Subject: Twin loading robots for machine rows

Hello,

We build loading cells for machine tools and sell them through dealers. Their customers now want two robots to share one row of machines and pass parts along it. Please design a pair of six-axis arms that travel on one floor track, and their controllers. We expect to sell 100 systems a year.

Each arm handles 150 kg, gripper included, and reaches 3.2 m from its turning axis to the centre of its wrist. The load's centre of gravity lies up to 250 mm in front of the tool flange and 200 mm to the side. The flange must be ISO 9409-1-160-11-M12. Parts go down within 2 mm of the taught place, and there are machines on both sides of the track.

With the other carriage parked, each must travel at least 1.9 m, at 1.1 m/s or more. Plan for 400 km a year over eight years. If a carriage runs on at full speed, it must be stopped before the carriages or what they carry collide, whatever the controls do.

The track, carriages and controllers get a strip of floor 7.5 m by 1 m. The slab is reinforced concrete, 300 mm thick. The supply is three-phase 400 V. Expect coolant mist, swarf and 5 to 40 °C. ISO 10218-1 applies. Dealers install with a 2 t hall crane, so no single lift may exceed that.

Our works cost must stay below €150,000 a system. Our own works, an iron foundry with machine and sheet metal shops, will build it. It cannot grind gear flanks, and at this volume we won't pay for press tools or permanent moulds.

Regards,
Head of product, loading cells

## Design

## What the loads come to

The worst case is an arm stretched level across the track. With the hand turned so that both offsets of the load count, it hangs 3.37 m from the shoulder: 150 kg × 9.81 × 3.37 m = 5.0 kN m. The arm's own weight adds an estimated 8.4, so axis 2 must hold about 13.4 kN m. About axis 1, which stands 320 mm further back, it is about 15.5 kN m.

A loaded carriage weighs about 2.1 t: arm 1,280 kg, payload 150, cabinet 150, deck and drive 480. These masses are estimates.

| Choice | Taken | Other option | Why it loses |
|---|---|---|---|
| Controllers | on the carriages | on the floor | power and brake lines of seven motors would flex in each energy chain; now three cables do |
| Guides | profile rails | wheels on flat rails | they cannot hold the lifted side down |
| Axis 2 | motor and springs | motor alone | 13,400 / (261 × 0.85) = 60 N m, against 32 for the motor of axes 1 and 3 |
| Axes 4 and 5 | own spur gears | bought reducers | four more reducers a system, against the cost limit |
| Arm links | cored iron castings | welded boxes | long seams and straightening on every link |

## A track that must not tip or lift

The rails are 520 mm apart. A stretched arm puts 15.5 / 0.52 = 30 kN on one side and takes 30 off the other, where only about 10 kN of weight rests. Each carriage therefore runs on four size 45 roller blocks that also hold it down.

With both arms out on one side, 31 kN m stands against 5.2 t × 9.81 × 0.35 m = 18 kN m. The track would tip, so all 26 levelling points are anchored, none deeper than 205 mm in the 300 mm slab.

Side beams of 50 × 135 mm come in 1 m lengths, about 53 kg each as blanks. Thirteen sleepers carry them, one under every joint. Rail joints lie half a metre from beam joints.

A module 4 pinion of 30 teeth runs on a rack. An 18 N m motor through 16:1 gives 18 × 16 × 0.92 / 0.06 = 4.4 kN, or 2 m/s². One carriage has its motor upright, the other has it lying under the deck.

## Holding 150 kg at full reach

Three nested springs pull on a pin 220 mm from axis 2. With the arm leaning 85° they are compressed by 411 mm, and 78 N/mm gives 32 kN. On a lever of 215 mm that is 6.9 kN m, which leaves 6.5 to the motor. A lean of 45° with the forearm level is harder: weight still asks about 11.1 kN m, while the springs give only 20.5 kN × 192 mm = 3.9, which leaves 7.2. The outer spring's stress swings from 350 to about 820 MPa, so the wire is 54SiCr6 of 1,600 MPa, peened and preset; its fatigue life has still to be worked out.

| Axis | Asked | Motor × ratio × efficiency |
|---|---|---|
| 1 | acceleration only | 32 × 193 × 0.85 = 5.2 kN m |
| 2 | up to about 7.2 kN m after the springs | 32 × 261 × 0.85 = 7.1 kN m |
| 3 | about 5.4 kN m | 32 × 209 × 0.85 = 5.7 kN m |
| 4 | 150 × 9.81 × 0.49 m = 0.72 kN m | 18 × 69 × 0.94 = 1.17 kN m |
| 5 | 0.72 kN m | 9.5 × 132 × 0.92 = 1.16 kN m |
| 6 | 150 × 9.81 × 0.2 m = 0.29 kN m | 6 × 121 × 0.85 = 0.62 kN m |

Axes 1, 2, 3 and 6 use bought cycloidal reducers, whose main bearings also carry the joint. Their ratings must be confirmed with the order. One large motor serves axes 1 to 3, which keeps buying and spares cheap.

The lower arm is a hollow beam of 300 × 180 mm with 12 mm walls. At 13.4 kN m it sees about 17 MPa, so stiffness sets its size. The frame's neck is a closed box.

## A wrist without ground teeth

Axes 4 and 5 share the same big wheel, lay shaft and first wheel; axis 5 adds a third stage. Flanks cannot be ground after hardening, so the teeth are hobbed with 0.15 to 0.18 mm of backlash for the quench. A train then has about 3 arcminutes of play, and less than 6 even if the quench takes up none of it. At 0.45 m from the wrist's centre, 6 arcminutes are 0.8 mm.

The big wheel of axis 4 is hollow, so the harness runs straight through the forearm.

## When a carriage runs on

Two carriages meeting at 1.25 m/s each bring ½ × 1.05 t × (2.5 m/s)² = 3.3 kJ. If both drives keep pushing at their peak, they add 12.3 kN × 0.1 m = 1.2 kJ, and the spin of the two motors adds an estimated 0.0027 kg m² × (333/s)² = 0.3 kJ. Together that is 4.8 kJ, on estimated masses, 0.8 more than a 4 kJ buffer can take. A hydraulic buffer of 6 kJ therefore stands between them, on a 750 mm strut that lies, seen from above, in line with the travel pinions. At its limit it pushes with about 6 kJ / (0.1 m × 0.8) = 75 kN. That puts 71 MPa on the strut's 1,050 mm², and the strut would buckle only at about 230 kN, even with the buffer's end free. Pushed home, the buffer still leaves about 25 mm between one cabinet and the sweep of the other arm's balancer. At the track's ends, two polyurethane buffers of 1.4 kJ share 1.6 kJ, the 0.15 kJ of the motor's spin and the drive's push, about 1.3 kJ each. That is close on estimated masses, so a carriage must be weighed before they are ordered.

## Materials and processes at 100 systems a year

| Pieces | Material | Process | What it asks of the shape |
|---|---|---|---|
| Base, frame, arm links, balancer housing, sleepers, brackets | ductile iron | sand casting, machining | 3 mm of stock on seats, openings for cores |
| Gear, wrist and motor covers | aluminium A356 | sand casting, milling | draft, flat rims |
| Gears and pinions | 16MnCr5 | turning, hobbing, hardening | fits ground, flanks left |
| Deck | S235 | flame cutting, milling | one 30 mm plate |
| Side beams | S235 | sawing, grinding, milling | 1 m lengths |
| Balancer pins, trunnions, tool disc | C45 | turning | round forms |
| Cabinets, guards, trays | DC01 sheet | laser, bending | one inside radius for each thickness |
| Gaskets | NBR | laser | flat |

Two arms a system make 200 of each link a year. That pays for patterns, but for no permanent mould. Motors, reducers, rails, rack, bearings and buffers are bought.

## Cables, coolant and stopping

Mains, safety and network cables reach each cabinet through a chain lying between the beams. A power and a signal cable go on to the arm. The harness rises through an 80 mm bore at axis 1 and has 1 m free to take ±170° of twist; the forearm leaves 1.8 m for ±300°.

Gearboxes have lip seals and O-rings, the covers over motors, boards and plugs have gaskets, and twelve sheet guards cover the rails from end to end, since an open metre would have only the blocks' wipers against swarf. The stronger guides asked for below will change their shape. Stop circuits have two channels, which cut the drives' 400 V and the brakes' 24 V.

## Building and reaching it

The bed is screwed together, levelled and anchored; then come rails, rack, blocks and decks. Base, frame and lower arm go on in turn. The forearm and wrist are built aside. The harness is laid into open clamps, which are then screwed shut. Balancer and cabinet follow. The rail guards then slide in from both ends of the track, before its end buffers go on.

For service, the enclosed harness clamps are reached under the base's cover, the arm's hatch and the wrist cover. A screw on each deck sets the pinion's mesh.

## Against the brief

- **Payload:** to be tested. At a lean of 45° with the forearm stretched, axis 2 asks an estimated 7.2 kN m, slightly more than the 7.1 that its motor can hold without pause; in that pose the controller must let the arm wait on its brake, a control step that the model doesn't include yet, and the brake must hold 7,200 / 261 = 28 N m. Axis 3 has only 5% in hand, so the weights of forearm and wrist must be worked out before its motor is settled. Axes 4 to 6 have torque to spare. The reducers and castings are still to be tested too.
- **Reach:** met. 0.32 + 1.28 × sin 85° + 1.605 = 3.20 m.
- **Tool flange:** met, eleven M12 threads and a 12 mm pin hole on a 160 mm circle.
- **Both sides:** met, ±170° where ±90° is needed.
- **Within 2 mm:** to be tested. Besides gear play, the frame's neck gives way by an estimated 2.7 mm at the tool at full lean. Teaching with the load on removes the steady part. The play of all axes and the arm's growth with heat, about 1.2 mm over 3.2 m and 35 K, must still be added up; above 2 mm, the places must be corrected for heat.
- **Travel:** met, 2.16 m each between buffers, against 1.9.
- **Speed:** met, 1.25 m/s against 1.1, with the motor at 3,180 rpm, which its order must name.
- **3,200 km:** met by estimate, with the arm drawn in, where the blocks last 11,000 km. With the forearm level they last 4,300, but stretched only 550, which would miss it. The controllers therefore let a carriage travel only with its arm drawn in.
- **Runaway:** missed. Outstretched arms can still meet; only the controllers, which exchange positions, prevent that. Decks, cabinets and balancers are kept apart, even if both drives push at their peak. A separate safety controller, with its own position sensors on carriages and arms, must trip the contactors before the arms can touch; the stopping distances have to be worked out, and will keep the arms further apart at work. The model that follows has neither this controller nor the stronger guides asked for below, and both hold up its release.
- **Floor strip:** met, 6.79 × 0.90 m of 7.5 × 1, with the far cabinet at its end of travel.
- **Slab:** the anchors fit its depth; their pull-out is to be tested.
- **400 V:** met, each cabinet takes three phases through a 20 A breaker.
- **Coolant, swarf and temperature:** to be tested. The rails have guards over their whole length. The heat in the cabinet's closed front at 40 °C has to be worked out, as has protection from mist for the transformer and resistor in the fans' air.
- **ISO 10218-1:** to be tested, once the stop circuits' performance level and the stopping distances are worked out.
- **2 t lift:** met by estimate, with arms, decks and cabinets lifted singly. The complete track is heaviest, at about 1.41 t, to which the stronger guides will add; to be weighed.
- **€150,000:** not costed; bought parts, castings and hours must be priced before release. The shared motors and gears, the spur trains and the sand castings serve it.

One more weak spot: in an emergency stop at full reach, the roller blocks keep a static safety of only about 1.4, an estimate still to be tested. Guide makers ask for about 3 under shock, which is missed, so blocks and rails need 3 / 1.4 = 2.1 times the static ratings, which costs more and changes brackets, beams, sleepers and rail guards. All of these have to be worked out anew.

design.py (build123d, millimetres) builds the pieces and their assembly, and ends with product, the parts list, where each made piece names the folder of its shop programs. Its other words: bodies: what moves as one, the first standing still; joins: how the copies of a body hold; joints: a tree, each at 0 in the pose drawn; stops: copies that meet at the end of a range; loops: pins that close a linkage; couples: gears, screws, belts and cables; springs: their two ends; order: each copy with the way it comes from, and how far; show: about six seconds of the product at work; stands: false if it is held, hung or bolted down; mounted: what a wall, door or bench holds; yearly: how many are made in a year; spec: the ratings, loads, sizes and flows of such a product; drives: what moves each axis; tools: tool points with their payload; harnesses: wires and cables with their ends, holds and runs, cut to length. Part 1 of 6:

FILE: design.py
"""Two six-axis arms (150 kg, 3.2 m) with their controllers, on two carriages of one 6 m floor track."""

import math
from collections import defaultdict, namedtuple
from contextlib import contextmanager, nullcontext
from functools import cache

from build123d import *


X, Y, Z = Vector(1, 0, 0), Vector(0, 1, 0), Vector(0, 0, 1)
O = Vector(0, 0, 0)
CUT = Mode.SUBTRACT
STOCK = 3  # machining stock on castings
DRAFT = 1.5
LEAD_IN = 0.6
EDGE_BREAK = 0.5  # of the deck's flame-cut rim
SPOT_FACE = (14, 1)  # across and deep, under an M6 head on a cast cover
TIGHT = 0.05  # interference of ground press fits
PITCH = {3: 0.5, 4: 0.7, 5: 0.8, 6: 1, 8: 1.25, 10: 1.5, 12: 1.75, 16: 2, 20: 2.5, 22: 1, 24: 3, 25: 1.5, 30: 2, 36: 2}
FINE = 1.5  # pitch of oil plugs and cable glands
CLEAR = {3: 3.4, 4: 4.5, 5: 5.5, 6: 6.6, 8: 9, 10: 11, 12: 13.5, 16: 17.5, 20: 22, 24: 26}
HEAD = {3: (5.5, 2.5), 4: (7, 3), 5: (8.5, 4), 6: (10, 5), 8: (13, 6), 10: (16, 8), 12: (18, 10), 16: (24, 14), 20: (30, 17)}  # ISO 4762: head, key
KEYS = {12: (4, 4, 2.5), 16: (5, 5, 3), 22: (6, 6, 3.5), 30: (8, 7, 4), 40: (12, 8, 5)}  # DIN 6885, by shaft: width, height, depth in the shaft
CLINCH = {6: (8.7, 11, 4)}  # self-clinching nuts: hole, body, height

# Track
MODULE, MODULES = 1000, 6
TRACK = MODULE * MODULES
SLEEPER_L, SLEEPER_W, SLEEPER_PITCH = 780, 180, 500
SLEEPER_LIFT, SLEEPER_TOP, SLEEPER_FOOT, CHEEK_TOP = 4, 55, 34, 135
SLEEPER_X = [SLEEPER_W / 2, *range(SLEEPER_PITCH, TRACK, SLEEPER_PITCH), TRACK - SLEEPER_W / 2]
JACK_Y, ANCHOR_DEPTH, ANCHOR_ROD_L = 350, 195, 290  # the anchor rods reach so far below the levelling screws
JACK_L, JACK_HEAD, LOCK_NUT_H = 54, 12, 14  # the lock nut preloads the thread with 40 kN, against 13 kN of uplift at most
FLOOR_PLATE = (160, 80, 10)  # under each levelling screw: 11 MPa on the concrete at 75 kN
RAIL_Y, BEAM_T, BEAM_Z, BEAM_TOP = 260, 50, 85, 215
BEAM_SCREW_X, BEAM_SCREW_Z, HOLD_DOWN_X = 45, 110, 20
END_HOLD_DOWN_X = SLEEPER_X[0] + HOLD_DOWN_X
RAIL_W, RAIL_H, RAIL_PITCH = 45, 38, 105  # size 45 profile rail, ISO 12090-1
BEAM_IN, DATUM_Y, DATUM_H = RAIL_Y - RAIL_W / 2, RAIL_Y + RAIL_W / 2, 5  # the rail lies against a milled shoulder
BEAM_OUT = BEAM_IN + BEAM_T
BLOCK_L, BLOCK_BODY_L, BLOCK_W, BLOCK_TOP = 190, 141, 86, BEAM_TOP + 70  # roller blocks, since deck and brackets put moments on them as they bend
RACK_MODULE, RACK_TEETH, RACK_SIDE, RACK_Z, TRAVEL_TEETH = 4, 477, 39, 146, 30
RACK_L = RACK_TEETH * RACK_MODULE * math.pi
PITCH_Y = BEAM_IN - RACK_SIDE + RACK_MODULE
PINION_Y = PITCH_Y - RACK_MODULE * TRAVEL_TEETH / 2
LEDGE_L, LEDGE_W, LEDGE_H = MODULE - 2, 30, 40
GUARD_IN, GUARD_OUT, GUARD_TOP, GUARD_SCREW_Z = 209, 381, 319, 200
TRAY_L, TRAY_X, TRAY_Y = 1960, (20, 4020), (-70, 130)
CHAIN_L, CHAIN_W, CHAIN_PITCH, CHAIN_LEAD, CHAIN_LUG_X, CHAIN_LUGS = 2412, 54, 46, 330, 44, 72  # lead: from its fixed to its moving end
BUFFER_Y, BUFFER_Z, BUFFER_D, BUFFER_L = 345, 200, 100, 100  # each of a pair takes 1.3 kJ from a carriage at full speed whose drive still pushes

# Carriage, from its arm's axis 1
CARRIAGE_X = (790, 4720)
DECK_X, DECK_W, DECK_Z, DECK_TOP = (-480, 800), 900, 350, 380
STRUT, STRUT_L, STRUT_PLATE_T, STRUT_AT = 60, 750, 15, Vector(DECK_X[1], PINION_Y, (DECK_Z + DECK_TOP) / 2)  # carries the buffer between the carriages, in line with their pinions
SHOCK_L, SHOCK_STROKE = 300, 100
FREE_RUN = CARRIAGE_X[1] + DECK_X[0] - (CARRIAGE_X[0] + DECK_X[1] + STRUT_L + 2 * STRUT_PLATE_T + SHOCK_L)
PARKED = (BUFFER_L - DECK_X[0] - CARRIAGE_X[0], TRACK - BUFFER_L - DECK_X[1] - CARRIAGE_X[1])
TRAVEL = ((PARKED[0], PARKED[1] + FREE_RUN), (PARKED[0] - FREE_RUN, PARKED[1]))  # from its end buffer to the other carriage, parked at its own
BRACKET_L, BRACKET_T, BRACKET_FACE, BRACKET_LIP, LIP_WELL = 205, 54, 100, 25, 175
BRACKET_X = (DECK_X[0] + BRACKET_L / 2, DECK_X[1] - BRACKET_L / 2)
DRIVE_X, GEARBOX_H, ANGLE_Z = 712, 110, 282
PAD_X, PAD_W, PAD_T = (325, 445), 240, 30
BASE_Z = DECK_TOP + PAD_T
BEARER, BEARER_WALL, BEARER_R, BEARER_X, BEARER_Y = 50, 5, 8, (630, 1540), 325
SHELF_Z, SHELF_T = DECK_TOP + BEARER, 5
OILER_AT = Vector(470, -420, DECK_Z)

# Cabinet, from the middle of its floor's rear edge
SKID_H = 100
CABINET_AT = Vector(902, 0, SHELF_Z + SHELF_T + SKID_H)
CAB_W, CAB_D, CAB_H, CAB_WALL_X, FLOOR_T, SKIN = 724, 631, 833, 236, 3, 2
HOOD_H, HOOD_KNEE, FAN_X, FAN_BAY, VENT_X = 812, 366, 80, (417, 593), 115
FAN_Y, FAN = (-225, -75, 75, 225), 120
DOORWAY_W, DOORWAY_Z, DOOR_LAP, DOOR_X, DOOR_SEAL_T = 650, (200, 810), 20, CAB_D + 12.5, 12  # the door squeezes its seal by 1.5

# Arm: it points to -x; each link is drawn about its own axis
SHOULDER = Vector(-320, 0, 780)
LOWER_ARM, ELBOW_RISE, FOREARM, HAND = 1280, 200, 1592.5, 200
RANGES = {1: (-170, 170), 2: (-65, 85), 3: (-180, 70), 4: (-300, 300), 5: (-130, 130), 6: (-360, 360)}
SPEEDS = {1: 100, 2: 90, 3: 90, 4: 170, 5: 120, 6: 190}
PAYLOAD = 150
BASE_R, BASE_H, FOOT_T, FOOT_PCD, FOOT_SPREAD = 336, 215, 40, 800, 7.5
DIAGONALS = (45, 135, 225, 315)
BOX_X, BOX_W, BOX_H, BOX_WALL = (400, 605), 520, 215, 9
STOP_R, STOP_D, STOP_DEPTH, STOP_H = 288, 40, 80, 105  # the pin bends over its full section at 8 kN m, and takes 6 kJ in 45 degrees
DAMPER, WRIST_DAMPER = (44, 26, 8), (22, 12, 6)  # across, high, stud
FRAME_Z, FRAME_R, FRAME_FLOOR = 280, 245, 330
MOTOR1_R, MOTOR1_ANGLE, MOTOR1_Z = 150, -45, 400
RV2_Y, RV3_Y, RV6_X = -30, 125, -120  # the faces that the reducers' cases stand on
ARM_Y, ARM_X, ARM_WALL = (155, 335), (-235, 65), 12
HUB_R, ELBOW_R = 195, 170
BALANCER_Y, TRUNNION, CRANK_R = 220, Vector(370, 220, 645), 220
BALANCER_D, BALANCER_Z, BALANCER_BOSS, EAR_T, PIVOT_D = 330, (-150, 325), 190, 36, 40
BALANCER_SPAN = math.hypot(TRUNNION.X - SHOULDER.X, TRUNNION.Z - SHOULDER.Z)
BALANCER_WAY = Vector(SHOULDER.X - TRUNNION.X, 0, SHOULDER.Z - TRUNNION.Z).normalized()
EYE_AT, EYE_W, LUG_T = Y * BALANCER_Y - BALANCER_WAY * CRANK_R, 46, 30
PISTON_Z, SPRING_L, SPRING_FREE = -135, 440, 616
# Outside, wire, active coils; the ends are closed and ground. At full lean they are 24 mm or more from solid, and their corrected stress has risen from 350 to 820 MPa (630 at 60 degrees).
SPRINGS = {"Outer spring": (290, 25, 5.25), "Middle spring": (232, 20, 7), "Inner spring": (184, 16, 9)}
SPRING_WIRE = "54SiCr6, 1600 MPa"  # peeled, hardened and tempered; the springs are shot-peened and preset
PISTON_BORE, BORED_L, SPRING_STEP, SPRING_PLAY = 300, 254, 8, 2  # each spring stands on a step of its own, which centres it; the outer one swells to 294
BARREL_X, BARREL_R, GEAR4_X, GEAR5_Y = -235, 120, 172, 109
FRONT_BEARING_X = BARREL_X + 24  # behind the seal and its lead-in
FRONT_SHOULDER_X = FRONT_BEARING_X + 38
TUBE_END, EXTENDER_L, EXTENDER_D, TUBE_PCD = -665, 370, 156, 186
WRIST_L = FOREARM + TUBE_END - EXTENDER_L
FORK_Y, CHEEK_Y, TILT_Y, TILT_END = 103, -130, 75, 130
HORN_X, HORN_T = -120, 8

# Spur gears of axes 4 and 5, along their shafts from the face that the big wheel is screwed to
# The last mesh bears 1,110 MPa on its flanks and 230 at its roots at rated torque, and 1,850 and 640 at peak.
# The shafts' seats are bored in one set-up, and nothing is adjusted. The flanks aren't ground, so the teeth are hobbed with play for the quench, which takes up to 0.14 of the
# last mesh's 0.18 mm, and up to 0.12 of the others' 0.15; a train then has about 3 arcminutes, 5 at most
Gear = namedtuple("Gear", "module teeth shift z0 z1 backlash")
BIG_WHEEL, SHAFT_PINION = Gear(3, 85, -0.4, 4, 48, 0.1), Gear(3, 12, 0.4, 3, 49, 0.08)
FIRST_WHEEL, MOTOR_PINION, SECOND_PINION = Gear(1.5, 127, -0.4, 51, 70, 0.1), Gear(1.5, 13, 0.4, 50, 71, 0.05), Gear(1.5, 30, 0.4, 50, 71, 0.05)
SECOND_WHEEL, SHORT_PINION = Gear(1.5, 106, 0, 12, 28, 0.1), Gear(1.5, 24, 0, 11, 29, 0.05)  # the third stage, of axis 5 only
TRAVEL_PINION = Gear(RACK_MODULE, TRAVEL_TEETH, 0, 0, RACK_SIDE, 0.1)
CASE_FLOOR, CASE_FACE, MOTOR_FACE, COVER_BOSS, COVER_RIM, COVER_TOP, CASE_RIM = 1, 53, -14, 72, 79, 93, 15
LAY_SEATS, LAY_FLOAT, LAY_D = (-16, 86), 0.4, 30
# A cover lies on its case metal to metal, with flange sealant. A hardened dowel and a diamond pin flank the lay shaft: at peak torque the dowel takes 14 kN at most,
# 180 MPa in shear and 95 on the aluminium. The pin's lands stand across the line between the two, so that the holes' distance may differ by 0.07 between cover and case.
DOWEL_D, DOWEL_L, DOWEL_BOSS = 10, 30, 24
DOWEL_SHANK, DIAMOND_D, DIAMOND_LAND, DIAMOND_WAIST = DOWEL_D + 0.012, DOWEL_D - 0.01, 2, 7.5  # m6, and a head of g6
WHEEL_PCD, WHEEL_SCREWS, WHEEL_PILOT, JOURNAL_D, SHIM_T = 112, 10, 84, 140, 1

# Servo motors: flange side, length, connection box, pilot, bolt circle and size, flange, shaft, its bore, N m rated and peak, kg
Motor = namedtuple("Motor", "name side length box pilot pcd bolt flange shaft bore rated peak kg")
LARGE = Motor("Large motor", 174, 271, 140, 114.3, 200, 10, 20, 35, 22, 32, 90, 25)
MEDIUM = Motor("Medium motor", 126, 280, 104, 95, 145, 8, 18, 25, 16, 18, 50, 17)
SHORT = MEDIUM._replace(name="Short motor", length=200, rated=9.5, peak=26.6, kg=12)
SMALL = Motor("Small motor", 100, 200, 0, 80, 115, 8, 10, 20, 12, 6, 18, 7)
PILOT_L, STUB_L, BOX_DEPTH, LID_H, SHANK_L = 7, 10, 36, 14, 28
POWER_CABLE_D, RESOLVER_CABLE_D = {LARGE: 11.8, MEDIUM: 9.5, SHORT: 9.5, SMALL: 7.6}, 6
GLANDS = ((20, 24, -12), (12, 15, 14))  # one for each cable: thread, hexagon, place across the connection box

# Cycloidal reducers, from the face that the case stands on; gap: from there to the motor's flange
Reducer = namedtuple("Reducer", "name flange_d flange_t body_d spigot body_top out_d top case_pcd case_n case_m out_pcd out_n out_m pins spur gap motor kg")
RV1 = Reducer("Axis 1 reducer", 500, 40, 420, 45, 55, 370, 75, 464, 24, 12, 320, 4, 16, 52, 4 / 7, MOTOR1_Z - BASE_H, LARGE, 92)
RV2 = Reducer("Axis 2 reducer", 430, 50, 360, 20, 112, 300, 130, 396, 20, 12, 240, 4, 16, 52, 5, 60, LARGE, 95)
RV3 = Reducer("Axis 3 reducer", 350, 40, 290, 17, 88, 240, 103, 320, 16, 12, 190, 4, 16, 52, 4, 46, LARGE, 56)
RV6 = Reducer("Axis 6 reducer", 190, 20, 150, 12, 46, 124, 56, 171, 12, 8, 80, 4, 8, 40, 3, 35, SMALL, 9)
CENTRE_WHEEL_R, CENTRE_WHEEL_W, CABLE_TUBE_D = 130, 20, 90

# Rolling bearings: bore, outside, width, ISO 15 and ISO 355; lip seals likewise, ISO 6194
BEARINGS = {"32934": (170, 230, 38), "32928": (140, 190, 32), "61828": (140, 175, 18), "6016": (80, 125, 22), "NJ204": (20, 47, 14), "NJ202": (15, 35, 11), "BS2-2206": (30, 62, 25)}
NEEDLES, PINION_NEEDLES = (15, 23, 16), (45, 55, 20)  # NK 15/16, NK 45/20
JOURNALS = {size: bore + 0.012 for size, (bore, _, _) in BEARINGS.items()}  # k5 or m5
BEARING_SEATS = {size: outside - (0.03 if size[0] == "3" else 0.01) for size, (_, outside, _) in BEARINGS.items()}
SEALS = {"Tube seal": (200, 230, 15), "Wrist seal": (140, 160, 10), "Sleeve seal": (50, 65, 8), "Frame seal": (CABLE_TUBE_D, 110, 12), "Rod seal": (PIVOT_D, 52, 7)}
SEAL_CONE = (3.5, 7)  # lead-in of a shaft of 130 to 240, deep and long, ISO 6194-1
GASKET_T, GASKET_GAP, SQUEEZE = 1, 0.8, 0.2

# Cable clamps and boards
CLAMP_H, CLAMP_PITCH, LEADS_D = 40, 48, 7
CLIP_H, CLIP_SCREW = 10, 12
CLAMP_BORES = (35, 27, 23, 18, 16, LEADS_D)
BOARD_T, STANDOFF_H, BOARD_Z = 1.6, 12, 20
MEASURING_BOARD, MEASURING_AT = (110, 150), Vector(525, 155, BOARD_Z)
RESOLVER_INPUTS = [Vector(x, y, 0) for y in (-60, -42) for x in (-24, -3, 18)]
BATTERY_AT = Vector(-40, 63, 0)
BRAKE_BOARD, BRAKE_AT = (70, 130), Vector(510, -160, BOARD_Z)


# ---------------------------------------------------------------- features

Seat = namedtuple("Seat", "at up d depth fit inner tool", defaults=(False, 0, 20))  # a round face or bore, from its floor
Flat = namedtuple("Flat", "at up w l depth tool turned", defaults=(20, 0))  # a milled face; its corners have the cutter's radius
Holes = namedtuple("Holes", "points up d depth thread well ream pitch blind", defaults=(0, None, False, 0, False))  # well: a counterbore (d, height) above the mouth


def on(at, up):
    return Plane(Vector(at), x_dir=Y if abs(up.X) > 0.1 else X, z_dir=up)


def polar(r, degrees, z=0):
    return Vector(r * math.cos(math.radians(degrees)), r * math.sin(math.radians(degrees)), z)


def ring(at, up, pcd, angles):
    """Points of a bolt circle: at these angles, or so many, evenly spaced."""
    if isinstance(angles, int):
        angles = [(k + 0.5) * 360 / angles for k in range(angles)]
    return tuple(on(at, up).from_local_coords(polar(pcd / 2, a)) for a in angles)


def grid(at, up, us, vs=(0,)):
    return tuple(on(at, up).from_local_coords((u, v, 0)) for u in us for v in vs)


def both(size):
    return (-size / 2, size / 2)


def shifted(points, by):
    return tuple(p + by for p in points)


def tapped(points, up, m, thread, through=False, pitch=None):
    pitch = pitch or PITCH[m]
    return Holes(tuple(points), up, m, thread + (0 if through else 3 * pitch), thread, pitch=pitch, blind=not through)


def oil_port(points, up, depth):
    """M16 x 1.5 for a taper plug, DIN 906, which seals in its thread."""
    return tapped(points, up, 16, depth, True, FINE)


def sync_mark(at, up):
    """The marks of two links stand in line at their joint's zero, where its revolution counter is set"""
    return Holes((Vector(at),), up, 6, 4, blind=True)


def cleared(points, up, m, depth, well=None):
    return Holes(tuple(points), up, CLEAR[m], depth, 0, well)


def spot_faced(points, up, depth):
    """For M6 screws through a cast flange, from its skin."""
    return cleared(shifted(points, up * -SPOT_FACE[1]), up, 6, depth - SPOT_FACE[1], SPOT_FACE)


def across(axis, level):
    """The sketch plane square to an axis: (y, z) across X, (x, z) across Y, (x, y) across Z."""
    return Plane.YZ.offset(level) if axis == X else Plane.XZ.offset(-level) if axis == Y else Plane.XY.offset(level)


def corners(points, r):
    """The circles that round the corners of an anticlockwise polygon; a hollow corner has a negative radius."""
    circles = []
    for before, here, after in zip([points[-1], *points], points, [*points[1:], points[0]]):
        p, radius = Vector(here[:2]), here[2] if len(here) > 2 else r
        a, b = (Vector(before[:2]) - p).normalized(), (Vector(after[:2]) - p).normalized()
        centre = p + (a + b).normalized() * (radius / math.sin(math.acos(a.dot(b)) / 2))
        circles.append((centre.X, centre.Y, math.copysign(radius, b.cross(a).Z)))
    return circles


def oblong(us, vs, r):
    return corners([(us[0], vs[0]), (us[1], vs[0]), (us[1], vs[1]), (us[0], vs[1])], r)


def inset(circles, by):
    return [(u, v, r - by) for u, v, r in circles]


def outline(plane, circles):
    """A sketch of tangents and arcs, anticlockwise round circles (u, v, radius)."""
    normals = []
    for (u0, v0, r0), (u1, v1, r1) in zip(circles, [*circles[1:], circles[0]]):
        normals.append(math.atan2(v1 - v0, u1 - u0) - math.acos((r0 - r1) / math.hypot(u1 - u0, v1 - v0)))
    spot = lambda c, a: (c[0] + c[2] * math.cos(a), c[1] + c[2] * math.sin(a))
    edges = []
    for k, c in enumerate(circles):
        a, b = normals[k - 1], normals[k]
        sweep = (b - a) % math.tau if c[2] > 0 else -((a - b) % math.tau)
        edges += [Edge.make_three_point_arc(spot(c, a), spot(c, a + sweep / 2), spot(c, b)), Edge.make_line(spot(c, b), spot(circles[(k + 1) % len(circles)], b))]
    with BuildSketch(plane) as sketch:
        make_face(edges)
    return sketch.sketch


def slab(axis, circles, a, b, edges=(0, 0), draft=0, bevel=0, mode=Mode.ADD):
    """Extrudes an outline from a to b, and rounds its edges there; with a bevel, they are chamfered first."""
    with BuildPart() as feature:
        extrude(outline(across(axis, a), circles), abs(b - a), dir=axis * math.copysign(1, b - a), taper=draft)
        level = lambda h: [e for e in feature.edges() if all(abs((e @ t).dot(axis) - h) < 0.01 for t in (0, 0.5, 1))]
        if bevel:
            chamfer(level(a) + level(b), bevel)
            fillet([e for h in (a, a + bevel, b - bevel, b) for e in level(h)], edges[0])
        else:
            for h, r in zip((a, b), edges):
                if r:
                    fillet(level(h), r)
    add(feature.part, mode=mode)


def prism(axis, points, a, b, mode=Mode.ADD):
    with BuildSketch(across(axis, a)) as sketch:
        with BuildLine():
            Polyline(*points, close=True)
        make_face()
    extrude(sketch.sketch, abs(b - a), dir=axis * math.copysign(1, b - a), mode=mode)


def block(xs, ys, zs, mode=Mode.ADD):
    with Locations(tuple(sum(s) / 2 for s in (xs, ys, zs))):
        Box(*(abs(s[1] - s[0]) for s in (xs, ys, zs)), mode=mode)


def boss(points, up, d, length, draft=0, mode=Mode.ADD):
    with BuildSketch(*[on(p, up) for p in ([points] if isinstance(points, Vector) else points)]) as sketch:
        Circle(d / 2)
    extrude(sketch.sketch, length, taper=draft, mode=mode)


def spun(at, up, profile, mode=Mode.ADD):
    """Revolves (radius, height) or (radius, height, fillet) about up."""
    out = on(at, up).x_dir
    with BuildSketch(Plane(Vector(at), x_dir=out, z_dir=out.cross(up))) as sketch:
        with BuildLine():
            Polyline(*[p[:2] for p in profile], close=True)
        make_face()
        for p in profile:
            if len(p) > 2:
                fillet(sketch.vertices().sort_by_distance((*p[:2], 0))[0], p[2])
    revolve(sketch.sketch, Axis(at, up), mode=mode)


def flowing(axis, rows, mode=Mode.ADD):
    """Lofts rounded sections (level, us, vs, corner radius) along an axis."""
    loft([outline(across(axis, h), oblong(us, vs, r)).face() for h, us, vs, r in rows], mode=mode)


def cutter(cut):
    """What one machining feature takes away, about its own origin."""
    with BuildPart() as room:
        if isinstance(cut, Flat):
            with BuildSketch():
                RectangleRounded(cut.w, cut.l, cut.tool / 2, cut.turned)
            extrude(amount=cut.depth)
        elif isinstance(cut, Seat):
            r, h = cut.d / 2, cut.depth
            mouth = [(r, h - LEAD_IN), (r + LEAD_IN, h)] if cut.fit else [(r, h)]
            spun(O, Z, [(cut.inner / 2, 0), (r, 0), *mouth, (cut.inner / 2, h)])
        else:
            r = cut.d / 2
            core = r - cut.pitch / 2
            run_out = [(core, -cut.thread), (r, -cut.thread)] if cut.thread else []
            tip = [(0, -cut.depth - 0.6 * core), (core, -cut.depth), *run_out] if cut.blind else [(0, -cut.depth), (r, -cut.depth)]
            mouth = [(r, 0), (cut.well[0] / 2, 0), (cut.well[0] / 2, cut.well[1]), (0, cut.well[1])] if cut.well else [(r, 0), (0, 0)]
            spun(O, Z, tip + mouth)
    return room.part


def machine(cuts):
    rooms = []
    for cut in cuts:
        room = cutter(cut)
        rooms += [on(p, cut.up).location * room for p in (cut.points if isinstance(cut, Holes) else [cut.at])]
    if rooms:
        add(rooms, mode=CUT)


# Steps (diameter, up to z), from z = start; cone: a long lead-in for a lip seal (z of its edge, deep, long); groove: (diameter, from z, to z)
Turned = namedtuple("Turned", "start outside inside cone groove", defaults=((), None, None))


def contour(start, steps, sign, cone=None):
    """(radius, z) along turned steps, each edge that stands out with its lead-in; sign is -1 in a bore."""
    points = []
    for k, (d, end) in enumerate(steps):
        r = d / 2
        proud = [d > 0 and (not 0 <= j < len(steps) or sign * (d - steps[j][0]) > 2 * LEAD_IN) for j in (k - 1, k + 1)]
        first, last = (cone[1:] if cone and cone[0] == z else (LEAD_IN, LEAD_IN) for z in (start, end))
        points += [(r - sign * first[0], start), (r, start + first[1])] if proud[0] else [(r, start)]
        points += [(r, end - last[1]), (r - sign * last[0], end)] if proud[1] else [(r, end)]
        start = end
    return points


def turn(shape):
    inside = shape.inside or ((0, shape.outside[-1][1]),)
    spun(O, Z, contour(shape.start, shape.outside, 1, shape.cone) + contour(shape.start, inside, -1)[::-1])
    if shape.groove:
        (d, z0, z1), crest = shape.groove, max(shape.outside)[0]
        spun(O, Z, [(d / 2, z0), (crest, z0), (crest, z1), (d / 2, z1)], CUT)


def key_slot(d, z0, z1):
    """The slot for a key in a shaft along z, on its +x side."""
    width, _, depth = KEYS[d]
    return Flat(Vector(d / 2 - depth, 0, (z0 + z1) / 2), X, width, z1 - z0, depth + 1, round(0.75 * width))


def feather(d, z0, z1):
    """A bought shaft comes with its key."""
    width, height, depth = KEYS[d]
    block((0, d / 2 - depth + height), both(width), (z0, z1))


def keyway_size(d):
    width, height, depth = KEYS[d]
    return width + 0.02, d / 2 - depth + height + 0.3


def keyway(d, z0, z1):
    width, reach = keyway_size(d)
    block((0, reach), both(width), (z0, z1), CUT)


def ring_groove(d, cord, z):
    floor = d / 2 - (1 - SQUEEZE) * cord
    spun(Z * z, Z, [(floor, -0.75 * cord), (d / 2, -0.75 * cord), (d / 2, 0.75 * cord), (floor, 0.75 * cord)], CUT)


def clinched(points, up, m, t):
    """Holes in sheet, with self-clinching nuts behind them."""
    return Holes(tuple(points), up, CLINCH[m][0], t)


Sheet = namedtuple("Sheet", "axis path t span")  # the middle line of a bent section, and where it begins and ends along the axis


def fold(sheet):
    """Sheet metal along its path, bent to an inside radius of one thickness."""
    path = [Vector(p) for p in sheet.path]
    left = [Z.cross(b - a).normalized() for a, b in zip(path, path[1:])]
    mitres = [left[0], *((a + b) / (1 + a.dot(b)) for a, b in zip(left, left[1:])), left[-1]]
    sides = {s: [p + m * (s * sheet.t / 2) for p, m in zip(path, mitres)] for s in (1, -1)}
    with BuildSketch(across(sheet.axis, sheet.span[0])) as sketch:
        with BuildLine():
            Polyline(*sides[-1], *sides[1][::-1], close=True)
        make_face()
        for k in range(1, len(path) - 1):
            for s in sides:
                inner = s * left[k - 1].cross(left[k]).Z > 0
                fillet(sketch.vertices().sort_by_distance(sides[s][k])[0], sheet.t * (1 if inner else 2))
    extrude(sketch.sketch, sheet.span[1] - sheet.span[0], dir=sheet.axis)


def tip_d(gear):
    return gear.module * (gear.teeth + 2 + 2 * gear.shift)


def centres(a, b):
    return a.module * (a.teeth + b.teeth) / 2


def teeth(gear):
    """Cuts 20 degree involute gaps into a blank; one tooth lies on +x."""
    m, angle = gear.module, math.radians(20)
    pitch, involute = m * gear.teeth / 2, lambda a: math.tan(a) - a
    base, root, tip = pitch * math.cos(angle), pitch - m * (1.25 - gear.shift), tip_d(gear) / 2 + 0.1
    thick = math.pi * m / 2 + 2 * gear.shift * m * math.tan(angle) - gear.backlash
    half = lambda r: math.degrees(thick / 2 / pitch + involute(angle) - involute(math.acos(min(1, base / r))))
    foot, step = max(base, root + 0.3 * m), 360 / gear.teeth
    rolled, spans = [math.sqrt(r * r - base * base) for r in (foot, tip)], 2 if gear.teeth > 40 else 6
    flank = [math.hypot(base, rolled[0] + (rolled[1] - rolled[0]) * (k / spans) ** 0.8) for k in range(spans + 1)]
    arcs = lambda points: [Edge.make_three_point_arc(*points[k:k + 3]) for k in range(0, len(points) - 1, 2)]
    edges = []
    for k in range(gear.teeth):
        rising, falling = ([polar(r, k * step + s * half(r), gear.z0) for r in flank] for s in (-1, 1))
        gap = [polar(root + rise * (foot - root), (k + 0.5) * step + side * (step / 2 - half(foot)), gear.z0) for side, rise in ((-1, 1), (-0.68, 0.24), (0, 0), (0.68, 0.24), (1, 1))]
        edges += [*arcs(rising), Edge.make_line(rising[-1], falling[-1]), *arcs(falling[::-1]), *arcs(gap)]
    gaps = Face(Wire.make_circle(tip + m, across(Z, gear.z0)), [Wire(edges)])
    extrude(gaps, gear.z1 - gear.z0, dir=Z, mode=CUT, clean=False)


def motor_bolts(motor, at, up, turned=0):
    return ring(at, up, motor.pcd, [a + turned for a in DIAGONALS])


def output_bolts(rv, at, up, turned=0):
    """Three groups of screws, over the carrier's posts."""
    step = round(math.degrees(4.2 * rv.out_m / rv.out_pcd))
    return ring(at, up, rv.out_pcd, [turned + post + step * (k - (rv.out_n - 1) / 2) for post in (60, 180, 300) for k in range(rv.out_n)])


def motor_seat(motor, at, up, wall, thread, turned=0, spare=16):
    """The face, pilot bore and blind threads that take a motor."""
    side = motor.side + spare
    return (Flat(at, up, side, side, STOCK + 1, 63, turned), Seat(at - up * (wall + 1), up, motor.pilot + 0.04, wall + 1, True),
            tapped(motor_bolts(motor, at, up, turned), up, motor.bolt, thread))


def case_seat(rv, at, up, face_d, thread):
    """The face, spigot bore and threads that take a reducer's case."""
    return (Seat(at, up, face_d, STOCK + 1), Seat(at - up * (rv.spigot + 1), up, rv.body_d + 0.06, rv.spigot + 1, True),
            tapped(ring(at, up, rv.case_pcd, rv.case_n), up, rv.case_m, thread))


def damper_holes(points, up, size=DAMPER):
    return tapped(points, up, size[2], 2 * size[2])


Clamp = namedtuple("Clamp", "at up along bore way_out", defaults=((),))  # at: the middle of its foot; way_out: its moves into the open, if it lies deep


def clamp_holes(clamp, through=0):
    points = [clamp.at + clamp.along.cross(clamp.up) * s for s in both(CLAMP_PITCH)]
    return tapped(points, clamp.up, 6, through or 12, bool(through))


def clamp_pad(clamp, depth):
    with BuildSketch(Plane(clamp.at, x_dir=clamp.along, z_dir=-clamp.up)) as sketch:
        RectangleRounded(36, CLAMP_PITCH + 24, 8)
    extrude(sketch.sketch, depth)


# ---------------------------------------------------------------- base

FOOT_BOLTS = ring(O, Z, FOOT_PCD, [a + s * FOOT_SPREAD for a in DIAGONALS for s in (-1, 1)])
FOOT_DOWELS = ring(O, Z, FOOT_PCD, DIAGONALS[::2])
BOX = corners([(BOX_X[0], -175), (BOX_X[0] + 70, -BOX_W / 2), (BOX_X[1], -BOX_W / 2), (BOX_X[1], BOX_W / 2), (BOX_X[0] + 70, BOX_W / 2), (BOX_X[0], 175)], 18)
BOX_SCREWS = tuple(Vector(x, s * y, BOX_H) for x, y in ((BOX_X[0] + 12, 120), (BOX_X[0] + 80, BOX_W / 2 - 12), (BOX_X[1] - 14, BOX_W / 2 - 14), (BOX_X[1] - 12, 80)) for s in (-1, 1))
POWER_AT, SIGNAL_AT = Vector(BOX_X[1], 0, 70), Vector(BOX_X[1], -120, 95)
POWER_SCREWS, POWER_WINDOW = (both(148), both(70)), (120, 82)  # bulkhead housing of size 48 B
BRAKE_BUTTONS = tapped([Vector(BOX_X[1], -30 - 32 * k, 160) for k in RANGES], X, 16, BOX_WALL, True, 1)
TUNNEL, TUNNEL_SEAL_X = oblong(both(200), (16, 100), 12), (326, 338)
BASE_CLAMP = Clamp(Vector(422, 0, 48), Z, X, 35, (Z * 20, Vector(30, 0, 160)))  # in the connection box, under its cover
BASE_PLUG = oil_port([Vector(0, 276, 165)], Y, 16)._replace(depth=80, blind=True)  # oil drain
BASE_EARTH = tapped([Vector(560, -70, BOARD_Z + 10)], Z, 6, 12)
BASE_DRAINS = (Holes(grid((520, 0, 12), Z, (0,), both(100)), Z, 6, 8), Holes(ring(Z * 122, Z, 580, (120, 315)), Z, 6, 24))  # for water
TUBE_SEAT = CABLE_TUBE_D - 4
TUBE_SHOULDER = 166
STOP_AT, STOP_BOSS = Vector(-STOP_R, 0, BASE_H), 76
STOP_SCREW = tapped([STOP_AT - Vector(STOP_BOSS / 2, 0, STOP_DEPTH / 2)], -X, 10, (STOP_BOSS - STOP_D) / 2 + 1, True)  # keeps the pin in


def socket_outline(width, height):
    return oblong(both(width), [POWER_AT.Z + z for z in both(height)], 5)


def board_holes(size, at=O):
    return grid(at, Z, both(size[0] - 10), both(size[1] - 10))


BASE_CUTS = (
    Seat(O, -Z, 1010, STOCK + 1),
    *case_seat(RV1, Z * BASE_H, Z, 524, 24),
    Seat(Z * TUBE_SHOULDER, Z, 124, STOCK + 1), Seat(Z * 139, Z, TUBE_SEAT, TUBE_SHOULDER - 139, True),
    cleared(shifted(FOOT_BOLTS, Z * FOOT_T), Z, 24, FOOT_T, (48, 5)),
    Holes(shifted(FOOT_DOWELS, Z * (FOOT_T + 2)), Z, 16, FOOT_T + 2, ream=True),
    Seat(STOP_AT, Z, STOP_BOSS + 14, STOCK + 1),
    Holes((STOP_AT,), Z, STOP_D, STOP_DEPTH, ream=True, blind=True), STOP_SCREW, sync_mark((320, 0, 196), Z),
    Flat(Vector(sum(BOX_X) / 2, 0, BOX_H), Z, 230, BOX_W + 24, STOCK + 1),
    tapped(BOX_SCREWS, Z, 6, 12),
    tapped(board_holes(MEASURING_BOARD, MEASURING_AT) + board_holes(BRAKE_BOARD, BRAKE_AT), Z, 3, 8),
    tapped(grid(POWER_AT, X, *POWER_SCREWS), X, 6, BOX_WALL, True), BRAKE_BUTTONS,
    tapped([SIGNAL_AT], X, 25, BOX_WALL, True),
    clamp_holes(BASE_CLAMP), BASE_PLUG, BASE_EARTH, *BASE_DRAINS,
)


def make_base(cuts=BASE_CUTS):
    with BuildPart() as foot:
        slab(Z, corners([(300, -120), (398, -120), (484, -32), (484, 32), (398, 120), (300, 120)], 16), -STOCK, FOOT_T + 2, (0, 5))
        for y in (-112, 92):
            slab(Y, corners([(296, 20), (398, 20), (390, 52), (330, 108), (296, 108)], 8), y, y + 20, (4, 4))
    with BuildPart() as flute:
        slab(Z, oblong((268, 350), both(44), 16), 122, BASE_H + 9, (8, 0))
    with BuildPart() as base:
        spun(O, Z, [(0, -STOCK), (BASE_R, -STOCK), (BASE_R - 3, 110, 8), (316, 113, 6), (262, 203, 10), (256, BASE_H + STOCK), (0, BASE_H + STOCK)])
        with Locations(*[Rot(0, 0, 15 * k) for k in range(3, 22) if k != 12]):
            add(flute.part, mode=CUT)
        with PolarLocations(0, 4, DIAGONALS[0]):
            add(foot.part)
        slab(Y, corners([(-372, 6), (-300, 6), (-258, 150), (-258, BASE_H + STOCK), (-314, BASE_H + STOCK), (-326, 130), (-372, 100)], 7), -27, 27, (5, 5))  # buttress of the stop pin
        boss(STOP_AT + Z * STOCK, -Z, STOP_BOSS, 106)
        slab(Z, oblong((200, BOX_X[0] + 8), both(340), 20), 6, 196, (0, 10))
        slab(X, corners([(-214, 20), (214, 20), (214, 48), (172, 184), (-172, 184), (-214, 48)], 6), 372, 388, (4, 4))  # gussets from the neck down to the rear feet
        slab(Z, BOX, 4, BOX_H + STOCK, (6, 0))
        slab(Z, inset(BOX, BOX_WALL), 12, BOX_H + 9, (5, 0), mode=CUT)
        boss(shifted(BOX_SCREWS, Z * STOCK), -Z, 20, 30)
        boss(board_holes(MEASURING_BOARD, MEASURING_AT) + board_holes(BRAKE_BOARD, BRAKE_AT), -Z, 14, 10)
        spun(O, Z, [(0, -9), (BASE_R - 14, -9), (BASE_R - 17, 98, 8), (254, 108, 10), (248, 160, 8), (214, 154, 8), (0, 154)], CUT)
        slab(X, TUNNEL, 290, BOX_X[0] + 20, mode=CUT)  # cable tunnel
        slab(X, oblong(both(316), (18, 184), 12), 340, BOX_X[0] + 20, (6, 0), mode=CUT)
        with BuildPart(mode=CUT):
            slab(X, oblong(both(300), (122, 180), 12), 200, 350)
            boss(O, Z, 516, BASE_H, mode=CUT)
        boss(BASE_PLUG.points, -Y, 30, 92)
        boss(BASE_EARTH.points, -Z, 18, 20)
        spun(O, Z, [(0, TUBE_SHOULDER), (RV1.body_d / 2 - STOCK, TUBE_SHOULDER, 2), (RV1.body_d / 2 - STOCK, BASE_H + 9), (0, BASE_H + 9)], CUT)
        boss(Z * 140, Z, 116, 28)
        boss(Z * 130, Z, TUBE_SEAT - 2 * STOCK, 40, mode=CUT)
        clamp_pad(BASE_CLAMP, 38)
        slab(X, socket_outline(*POWER_WINDOW), BOX_X[1] - 12, BOX_X[1] + 1, mode=CUT)
        machine(cuts)
    return base.part


COVER_T = 3
BASE_COVER_HOLES = cleared(shifted(BOX_SCREWS, Z * COVER_T), Z, 6, COVER_T)


def make_base_cover():
    with BuildPart() as cover:
        slab(Z, BOX, BOX_H, BOX_H + COVER_T)
        machine([BASE_COVER_HOLES])
    return cover.part


def make_base_gasket():
    with BuildPart() as gasket:
        slab(Z, BOX, BOX_H, BOX_H + GASKET_T)
        slab(Z, inset(BOX, BOX_WALL), BOX_H, BOX_H + GASKET_T, mode=CUT)
        boss(BOX_SCREWS, Z, 20, GASKET_T)
        machine([BASE_COVER_HOLES])
    return gasket.part


def make_tunnel_seal():
    """Closes the connection box round the harness, over which it is slipped by its slit."""
    centre = BASE_CLAMP.at.Z + CLAMP_H / 2
    with BuildPart() as seal:
        slab(X, inset(TUNNEL, -2.5), *TUNNEL_SEAL_X)
        boss(Z * centre, X, BASE_CLAMP.bore, BOX_X[0], mode=CUT)
        block(TUNNEL_SEAL_X, both(0.6), (0, centre), CUT)
    return seal.part


CABLE_TUBE = Turned(140, ((TUBE_SEAT + TIGHT, TUBE_SHOULDER), (CABLE_TUBE_D, FRAME_FLOOR + 5)), ((80, FRAME_FLOOR + 5),), (FRAME_FLOOR + 5, 2.5, 8))
STOP_PIN = Turned(-STOP_DEPTH, ((STOP_D - 0.06, STOP_H),))


def make_cable_tube():
    with BuildPart() as tube:
        turn(CABLE_TUBE)
    return tube.part


def make_stop_pin():
    with BuildPart() as pin:
        turn(STOP_PIN)
    return pin.part


# ---------------------------------------------------------------- frame

MOTOR1_AT = polar(MOTOR1_R, MOTOR1_ANGLE, MOTOR1_Z)
RV2_AT = SHOULDER + Y * RV2_Y
MOTOR2_AT = RV2_AT - Y * RV2.gap
RING_Y, WEB_Y = -108, -52
EAR_IN = BALANCER_BOSS + 4.5  # left as cast: the shoulders of the pins centre the balancer
EAR_OUT = EAR_IN + EAR_T
PIN_PCD = 66
DAMPER_AT, BACK_DAMPER_AT, BACK_DAMPER_UP = Vector(-432, 178, 540), Vector(-337, 180, 522), Vector(0.8, 0, 0.6)
FRAME_DAMPERS = (damper_holes([DAMPER_AT], Z), damper_holes([BACK_DAMPER_AT], BACK_DAMPER_UP))  # the lower arm meets the first, the lug of its eye pin the second
FRAME_SEAL_AT = Z * 318
# The pinion of axis 1 runs in a needle bearing 31 mm above its mesh: at the 4.8 kN peak this takes 7.9 of its 31 kN, and the shank bends with 75 MPa at most
PINION_SEAT = Seat(polar(MOTOR1_R, MOTOR1_ANGLE, 308), Z, PINION_NEEDLES[1] - 0.02, PINION_NEEDLES[2] + 1, True)
# The neck's sections: level, front, near and far side, corner radius
NECK = ((FRAME_FLOOR + 16, -226, -112, 84, 26), (420, -284, -116, 120, 30), (500, -368, -116, 134, 34), (570, -450, -114, 122, 34), (640, -514, -110, 74, 32), (690, -533, -106, 24, 28))
NECK_BACK, NECK_BEVEL, NECK_WALL, SADDLE_R = -100, -96, 20, 224  # a closed box, whose bevel passes the carrier's screws
NECK_ROOT = ((-3, 20), (2, 9), (8, 2), (16, 0))  # rise and flare of its fillet
FRAME_BOLTS = cleared(output_bolts(RV1, Z * (BASE_H + RV1.top + 25), Z, MOTOR1_ANGLE - 120)[::-1], Z, 16, 25, (26, 24))
FRAME_CLAMPS = (Clamp(Vector(-18, 350, 425), Z, Y, 27), Clamp(Vector(-66, WEB_Y, 600), Y, Z, 23))
FRAME_PLUGS = (oil_port(ring(MOTOR2_AT - Y * STOCK, -Y, 280, (80, 260)), -Y, 40), oil_port([polar(100, 55, FRAME_FLOOR)], Z, 24))
FRAME_CUTS = (
    Seat(Z * FRAME_Z, -Z, 2 * FRAME_R + 10, STOCK + 1),
    Seat(Z * (BASE_H + RV1.top), -Z, RV1.out_d + 0.06, BASE_H + RV1.top - FRAME_Z, True),
    Seat(FRAME_SEAL_AT, -Z, *SEALS["Frame seal"][1:], True),
    *motor_seat(LARGE, MOTOR1_AT, Z, 13, 24, turned=MOTOR1_ANGLE), PINION_SEAT,
    FRAME_BOLTS,
    Seat(RV2_AT, Y, RV2.flange_d + 6, STOCK + 1, tool=63), *case_seat(RV2, RV2_AT, Y, RV2.flange_d, 24)[1:],
    *motor_seat(LARGE, MOTOR2_AT, -Y, 38, 24),
    *(cut for s in (-1, 1) for cut in (
        Seat(TRUNNION + Y * s * EAR_OUT, Y * s, 130, STOCK + 1),
        tapped(ring(TRUNNION + Y * s * EAR_OUT, Y * s, PIN_PCD, 3), Y * s, 8, 18))),
    Holes((TRUNNION + Y * EAR_OUT,), Y, PIVOT_D, 2 * EAR_OUT, ream=True),
    *FRAME_DAMPERS, sync_mark((STOP_R + 22, 0, 300), X), sync_mark(RV2_AT + Vector(-225.6, -15, 0), -X),
    *map(clamp_holes, FRAME_CLAMPS), *FRAME_PLUGS,
)


def neck_section(level, front, near, far, r, wall=0):
    front += 0.3 * wall  # the front leans
    edge = corners([(front, near), (NECK_BACK, near), (NECK_BACK, NECK_BEVEL - NECK_BACK), (NECK_BEVEL - far, far), (front, far)], r)
    return outline(across(Z, level), inset(edge, wall)).face()


def make_frame(cuts=FRAME_CUTS):
    with BuildPart() as frame:
        loft([neck_section(FRAME_FLOOR + rise, *NECK[0][1:], -flare) for rise, flare in NECK_ROOT])
        boss(O, Z, 2 * FRAME_R - 6, 400, mode=Mode.INTERSECT)
        spun(O, Z, [(0, FRAME_Z - STOCK), (FRAME_R, FRAME_Z - STOCK), (FRAME_R - 1, FRAME_FLOOR, 6), (0, FRAME_FLOOR)])
        loft([neck_section(*row) for row in NECK])
        slope = [BACK_DAMPER_AT + Y.cross(BACK_DAMPER_UP) * along for along in (32, -22.5)]
        slab(Y, corners([(-458, 518), (-344, 464), *((p.X, p.Z, 4) for p in slope), (-458, DAMPER_AT.Z)], 8), 100, 208, (0, 3))
        spun(RV2_AT, Y, [(0, STOCK), (SADDLE_R, STOCK, 5), (SADDLE_R, 173), (0, 173)], CUT)
        web = [(SHOULDER.X, SHOULDER.Z, 218), (-146, 520, -30), (-104, 325, 12), (-40, 325, 12), (-88, 650, 60)]
        slab(Y, web, RING_Y + 6, WEB_Y, (12, 0))
        with BuildPart(mode=CUT):  # the core leaves a saddle under the reducer, and has two prints in the back wall
            loft([neck_section(*row, NECK_WALL) for row in NECK])
            block(both(1200), both(400), (FRAME_FLOOR + 30, 620), Mode.INTERSECT)
            boss(SHOULDER - Y * 150, Y, 2 * (SADDLE_R + NECK_WALL), 300, mode=CUT)
            boss([Vector(NECK_BACK + 9, -24, z) for z in (FRAME_FLOOR + 50, 510)], -X, 40, 60)
        spun(RV2_AT, -Y, [(0, -STOCK), (226, -STOCK), (224, RV2_Y - RING_Y, 28), (0, RV2_Y - RING_Y)])
        spun(RV2_AT, -Y, [(0, RV2.gap + STOCK), (168, RV2.gap + STOCK, 8), (182, 90), (0, 90)], CUT)
        with BuildPart() as skirt:  # the wall that wraps round motor 1
            wall = [(-216, -100, 6), (-104, -216, 50), (78, -216, 6), (60, -198, 6), (-96, -198, 32), (-196, -92, 6)]
            slab(Z, corners(wall, 6), FRAME_FLOOR - 14, 640)
            slab(Y, corners([(-260, 300), (110, 300), (110, 350), (-52, 630, 24), (-260, 540)], 6), -240, -80, mode=Mode.INTERSECT)
        slab(Y, oblong((-62, -22), (395, 530), 14), -224, -210, (3, 0))  # pad for the rating plate
        slab(Z, corners([(-512, -80), (-470, -80), (-408, -96), (-408, -150), (-424, -150)], 5), 672, 688, (3, 3))  # guards the flange of motor 2
        tower = [tuple(MOTOR1_AT + polar(126, a))[:2] for a in (0, 90, 180, 270)]
        slab(Z, corners(tower, 24), FRAME_Z + 20, MOTOR1_Z + STOCK, (8, 0))
        heel = [(-70, FRAME_FLOOR - 6), (44, FRAME_FLOOR - 6), (44, MOTOR1_Z - 6), (-28, MOTOR1_Z - 6, 16), (-30, 440), (-70, 440)]
        slab(Y, corners(heel, 4), RING_Y + 6, WEB_Y)  # props the web on the tower, behind the skirt
        slab(Z, oblong((230, STOP_R + 22), both(48), 8), FRAME_Z + 4, 345)  # meets the stop pin just past the range
        cradle = [(186, -6), (300, -6), (300, 446), (186, 446), (20, 382), (-57, 382), (-57, 100), (22, 100), (32, 182), (120, 176), (186, 110)]
        slab(Z, corners(cradle, 14), FRAME_FLOOR - 8, 402, (6, 8))
        slab(Z, corners([(-38, 154), (8, 154), (14, 202), (132, 194), (206, 122), (206, 38), (276, 38), (276, 392), (170, 392), (30, 352), (10, 324), (-38, 324)], 12), FRAME_FLOOR + 3, 391, (8, 8), mode=CUT)
        boss([Vector(x, y, 380) for x, y in ((80, 270), (225, 330), (225, 170))], Z, 56, 30, mode=CUT)  # the cradle is a cored box, against the balancer's twist
        slab(Z, corners([(180, -80), (222, -96), (262, -6), (262, 10), (180, 10)], 6), FRAME_FLOOR - 6, MOTOR1_Z - 4)  # ties it to the tower
        for s in (-1, 1):
            ear = [(TRUNNION.X, TRUNNION.Z, 56), (202, 390, 12), (202, 352, 12), (292, 352, 12)]
            slab(Y, ear, TRUNNION.Y + s * (EAR_IN + 3), TRUNNION.Y + s * (EAR_OUT - 2), (6, 8))
            spun(TRUNNION + Y * s * EAR_IN, Y * s, [(0, 0), (60, 0, 2), (60, EAR_T + STOCK, 8), (0, EAR_T + STOCK)])
        clamp_pad(FRAME_CLAMPS[0], 30)
        spun(O, Z, [(0, 270), (RV1.out_d / 2 - STOCK, 270), (RV1.out_d / 2 - STOCK, 287), (139, 287), (137, 306, 4), (47, 306), (47, 470), (0, 520)], CUT)
        boss(MOTOR1_AT + Z * 9, -Z, LARGE.pilot - 2 * STOCK, 80, mode=CUT)
        boss(MOTOR1_AT, -Z, PINION_NEEDLES[1] - 2 * STOCK, 130, mode=CUT)
        spun(RV2_AT, -Y, [(0, -9), (RV2.body_d / 2 - STOCK, -9), (RV2.body_d / 2 - STOCK, 26, 3), (LARGE.pilot / 2 - STOCK, 26), (LARGE.pilot / 2 - STOCK, 80), (0, 80)], CUT)
        machine(cuts)
    return frame.part


# ---------------------------------------------------------------- lower arm

ELBOW = Z * LOWER_ARM
HUB_Y, ELBOW_Y = RV2_Y + RV2.top, RV3_Y + RV3.top
ARM_SIDE = [(0, 0, HUB_R), (ARM_X[1] + 420, 400, -420), (ARM_X[1] + 200, 1000, -200), (0, LOWER_ARM, ELBOW_R), (ARM_X[0] + 150, 1040, 150), (ARM_X[0] + 150, 215, 150)]
HUB_BOLTS = cleared(output_bolts(RV2, Y * (HUB_Y + 25), Y), Y, 16, 25)
ELBOW_BOLTS = cleared(output_bolts(RV3, ELBOW + Y * (ELBOW_Y + 25), Y), Y, 16, 25)
HUB_MOUTH, ELBOW_MOUTH, GROMMET_D = 280, 228, 70
HATCH_X, HATCH_Z = sum(ARM_X) / 2, 520
ARM_CLAMP = Clamp(Vector(HATCH_X, ARM_Y[0] + 26, HATCH_Z), Y, Z, 27)
HUB_SCREWS = ring(Y * ARM_Y[1], Y, HUB_MOUTH + 20, 6)
ELBOW_SCREWS = ring(ELBOW + Y * ARM_Y[1], Y, ELBOW_MOUTH + 20, 6)
HATCH_SCREWS = grid((HATCH_X, ARM_Y[1], HATCH_Z), Y, both(150), both(180))
ARM_CENTRES = tuple(Holes(grid(at + Y * (y + 18), Y, both(60)), Y, 6, 13) for at, y in ((O, HUB_Y), (ELBOW, ELBOW_Y)))  # tooling holes
SIDE_BOSSES = tapped(grid((-122, ARM_Y[0] - 6, 590), -Y, (0,), both(160)), -Y, 12, ARM_WALL + 6, True)  # for the user's hose pack
FRONT_RIB_Y, RIB_Z = 235, (230, 1020)
FRONT_BOSS = tapped([Vector(ARM_X[0] - 6, FRONT_RIB_Y, 730)], -X, 16, ARM_WALL + 6, True)

LOWER_ARM_CUTS = (
    Seat(Y * (HUB_Y - 10), -Y, 2 * HUB_R + 10, STOCK + 1), Seat(Y * HUB_Y, -Y, RV2.out_d + 0.06, 10, True),
    Seat(ELBOW + Y * (ELBOW_Y - 10), -Y, RV3.body_d + 10, STOCK + 1), Seat(ELBOW + Y * ELBOW_Y, -Y, RV3.out_d + 0.06, 10, True),
    Seat(Y * (HUB_Y + 25), Y, HUB_MOUTH - 6, STOCK + 1, tool=63), Seat(ELBOW + Y * (ELBOW_Y + 25), Y, ELBOW_MOUTH - 6, STOCK + 1, tool=63),
    HUB_BOLTS, ELBOW_BOLTS,
    Seat(EYE_AT + Y * (EYE_W / 2 + 2 + LUG_T), Y, 92, 60),
    Holes((EYE_AT + Y * (EYE_W / 2 + 2 + LUG_T),), Y, BEARINGS["BS2-2206"][0], EYE_W + 4 + 2 * LUG_T, ream=True),
    tapped(ring(EYE_AT + Y * (EYE_W / 2 + 2 + LUG_T), Y, PIN_PCD, 3), Y, 8, 18),
    tapped(HUB_SCREWS + ELBOW_SCREWS + HATCH_SCREWS, Y, 6, ARM_WALL + 2), clamp_holes(ARM_CLAMP),
    sync_mark((7.4 - HUB_R, HUB_Y, 0), -X), sync_mark(ELBOW + Vector(ELBOW_R, ELBOW_Y, 0), X),
    SIDE_BOSSES, FRONT_BOSS, *ARM_CENTRES,
)


def make_lower_arm(cuts=LOWER_ARM_CUTS):
    with BuildPart() as arm:
        slab(Y, ARM_SIDE, *ARM_Y, (14, 14), bevel=28)
        spun(O, Y, [(0, HUB_Y - 10 - STOCK), (HUB_R - 8, HUB_Y - 10 - STOCK), (HUB_R - 3, ARM_Y[0] + 40), (0, ARM_Y[0] + 40)])
        slab(X, corners([(100, 110), (170, 110), (170, 290), (100, 206)], 10), -140, 6, (8, 8))  # ramp from the hub to the beam
        lug = [(EYE_AT.X, EYE_AT.Z, 50), (130, 40, 20), (110, -100, 20)]
        slab(Y, lug, BALANCER_Y - EYE_W / 2 - 2 - LUG_T, BALANCER_Y + EYE_W / 2 + 2 + LUG_T + STOCK, (4, 4))
        slot = corners([(110, -150), (300, -150), (300, 80), (166, 80), (168, -36, 120)], 4)
        slab(Y, slot, BALANCER_Y - EYE_W / 2 - 2, BALANCER_Y + EYE_W / 2 + 2, mode=CUT)
        boss(SIDE_BOSSES.points, Y, 36, 10)
        boss(FRONT_BOSS.points, X, 70, 10)
        boss(grid((ARM_X[1] - 38, ARM_Y[0] - 5, 590), -Y, (0,), both(160)), Y, 30, 14)
        slab(X, [(FRONT_RIB_Y, z, 11) for z in RIB_Z], ARM_X[0] + 2, ARM_X[0] - 3, (0, 2))  # rib down the front
        slab(Y, [(4, z, 5) for z in (340, RIB_Z[1])], ARM_Y[0] + 2, ARM_Y[0] - 3, (0, 2))  # bead along the rear edge
        slab(Y, oblong((-78, -26), (330, 378), 10), ARM_Y[0] + 2, ARM_Y[0] - 5, (0, 3))  # pads above the hub and below the elbow
        slab(Y, [(-150, 1110, 17), (-104, 1082, 17)], ARM_Y[0] + 2, ARM_Y[0] - 8, (0, 3))
        spun(ELBOW, Y, [(0, 140), (192, 140), (184, ELBOW_Y - 10 - STOCK, 8), (0, ELBOW_Y - 10 - STOCK)], CUT)  # room for the axis 3 reducer
        with BuildPart(mode=CUT):  # the core; it spares the hubs' floors and the rims of their mouths
            slab(Y, inset(ARM_SIDE, ARM_WALL), ARM_Y[0] + ARM_WALL, ARM_Y[1] - ARM_WALL, (8, 8), bevel=21)
            slab(X, corners([(132, 100), (180, 100), (180, 268), (132, 212)], 8), -120, -14)
            boss(ELBOW + Y * 150, Y, 404, ELBOW_Y + 30 - 150, mode=CUT)
            boss(Vector(206, 150, -40), Y, 150, 200, mode=CUT)
        for at, y, rv, mouth in ((O, HUB_Y, RV2, HUB_MOUTH), (ELBOW, ELBOW_Y, RV3, ELBOW_MOUTH)):
            spun(at, Y, [(0, y + 18), (50, y + 18), (60, y + 25 + STOCK), (mouth / 2, y + 25 + STOCK, 2), (mouth / 2, 350), (0, 350)], CUT)
            spun(at, Y, [(0, y - 20), (rv.out_d / 2 - STOCK, y - 20), (rv.out_d / 2 - STOCK, y - STOCK), (rv.out_pcd / 2 - 22, y - STOCK), (rv.out_pcd / 2 - 30, y + 5), (0, y + 5)], CUT)
        slab(Y, oblong((HATCH_X - 60, HATCH_X + 60), (HATCH_Z - 100, HATCH_Z + 100), 40), ARM_Y[1] - ARM_WALL - 2, 350, mode=CUT)
        clamp_pad(ARM_CLAMP, 20)
        machine(cuts)
    return arm.part


def round_cover(mouth):
    with BuildPart() as cover:
        with BuildSketch():
            Circle(mouth / 2 + 20)
            Circle(GROMMET_D / 2, mode=CUT)
            with PolarLocations(mouth / 2 + 10, 6, 30):
                Circle(CLEAR[6] / 2, mode=CUT)
        extrude(amount=COVER_T)
    return cover.part


def make_hub_cover():
    return round_cover(HUB_MOUTH)


def make_elbow_cover():
    return round_cover(ELBOW_MOUTH)


def make_arm_hatch():
    with BuildPart() as hatch:
        with BuildSketch():
            RectangleRounded(176, 230, 30)
            with GridLocations(150, 180, 2, 2):
                Circle(CLEAR[6] / 2, mode=CUT)
        extrude(amount=COVER_T)
    return hatch.part
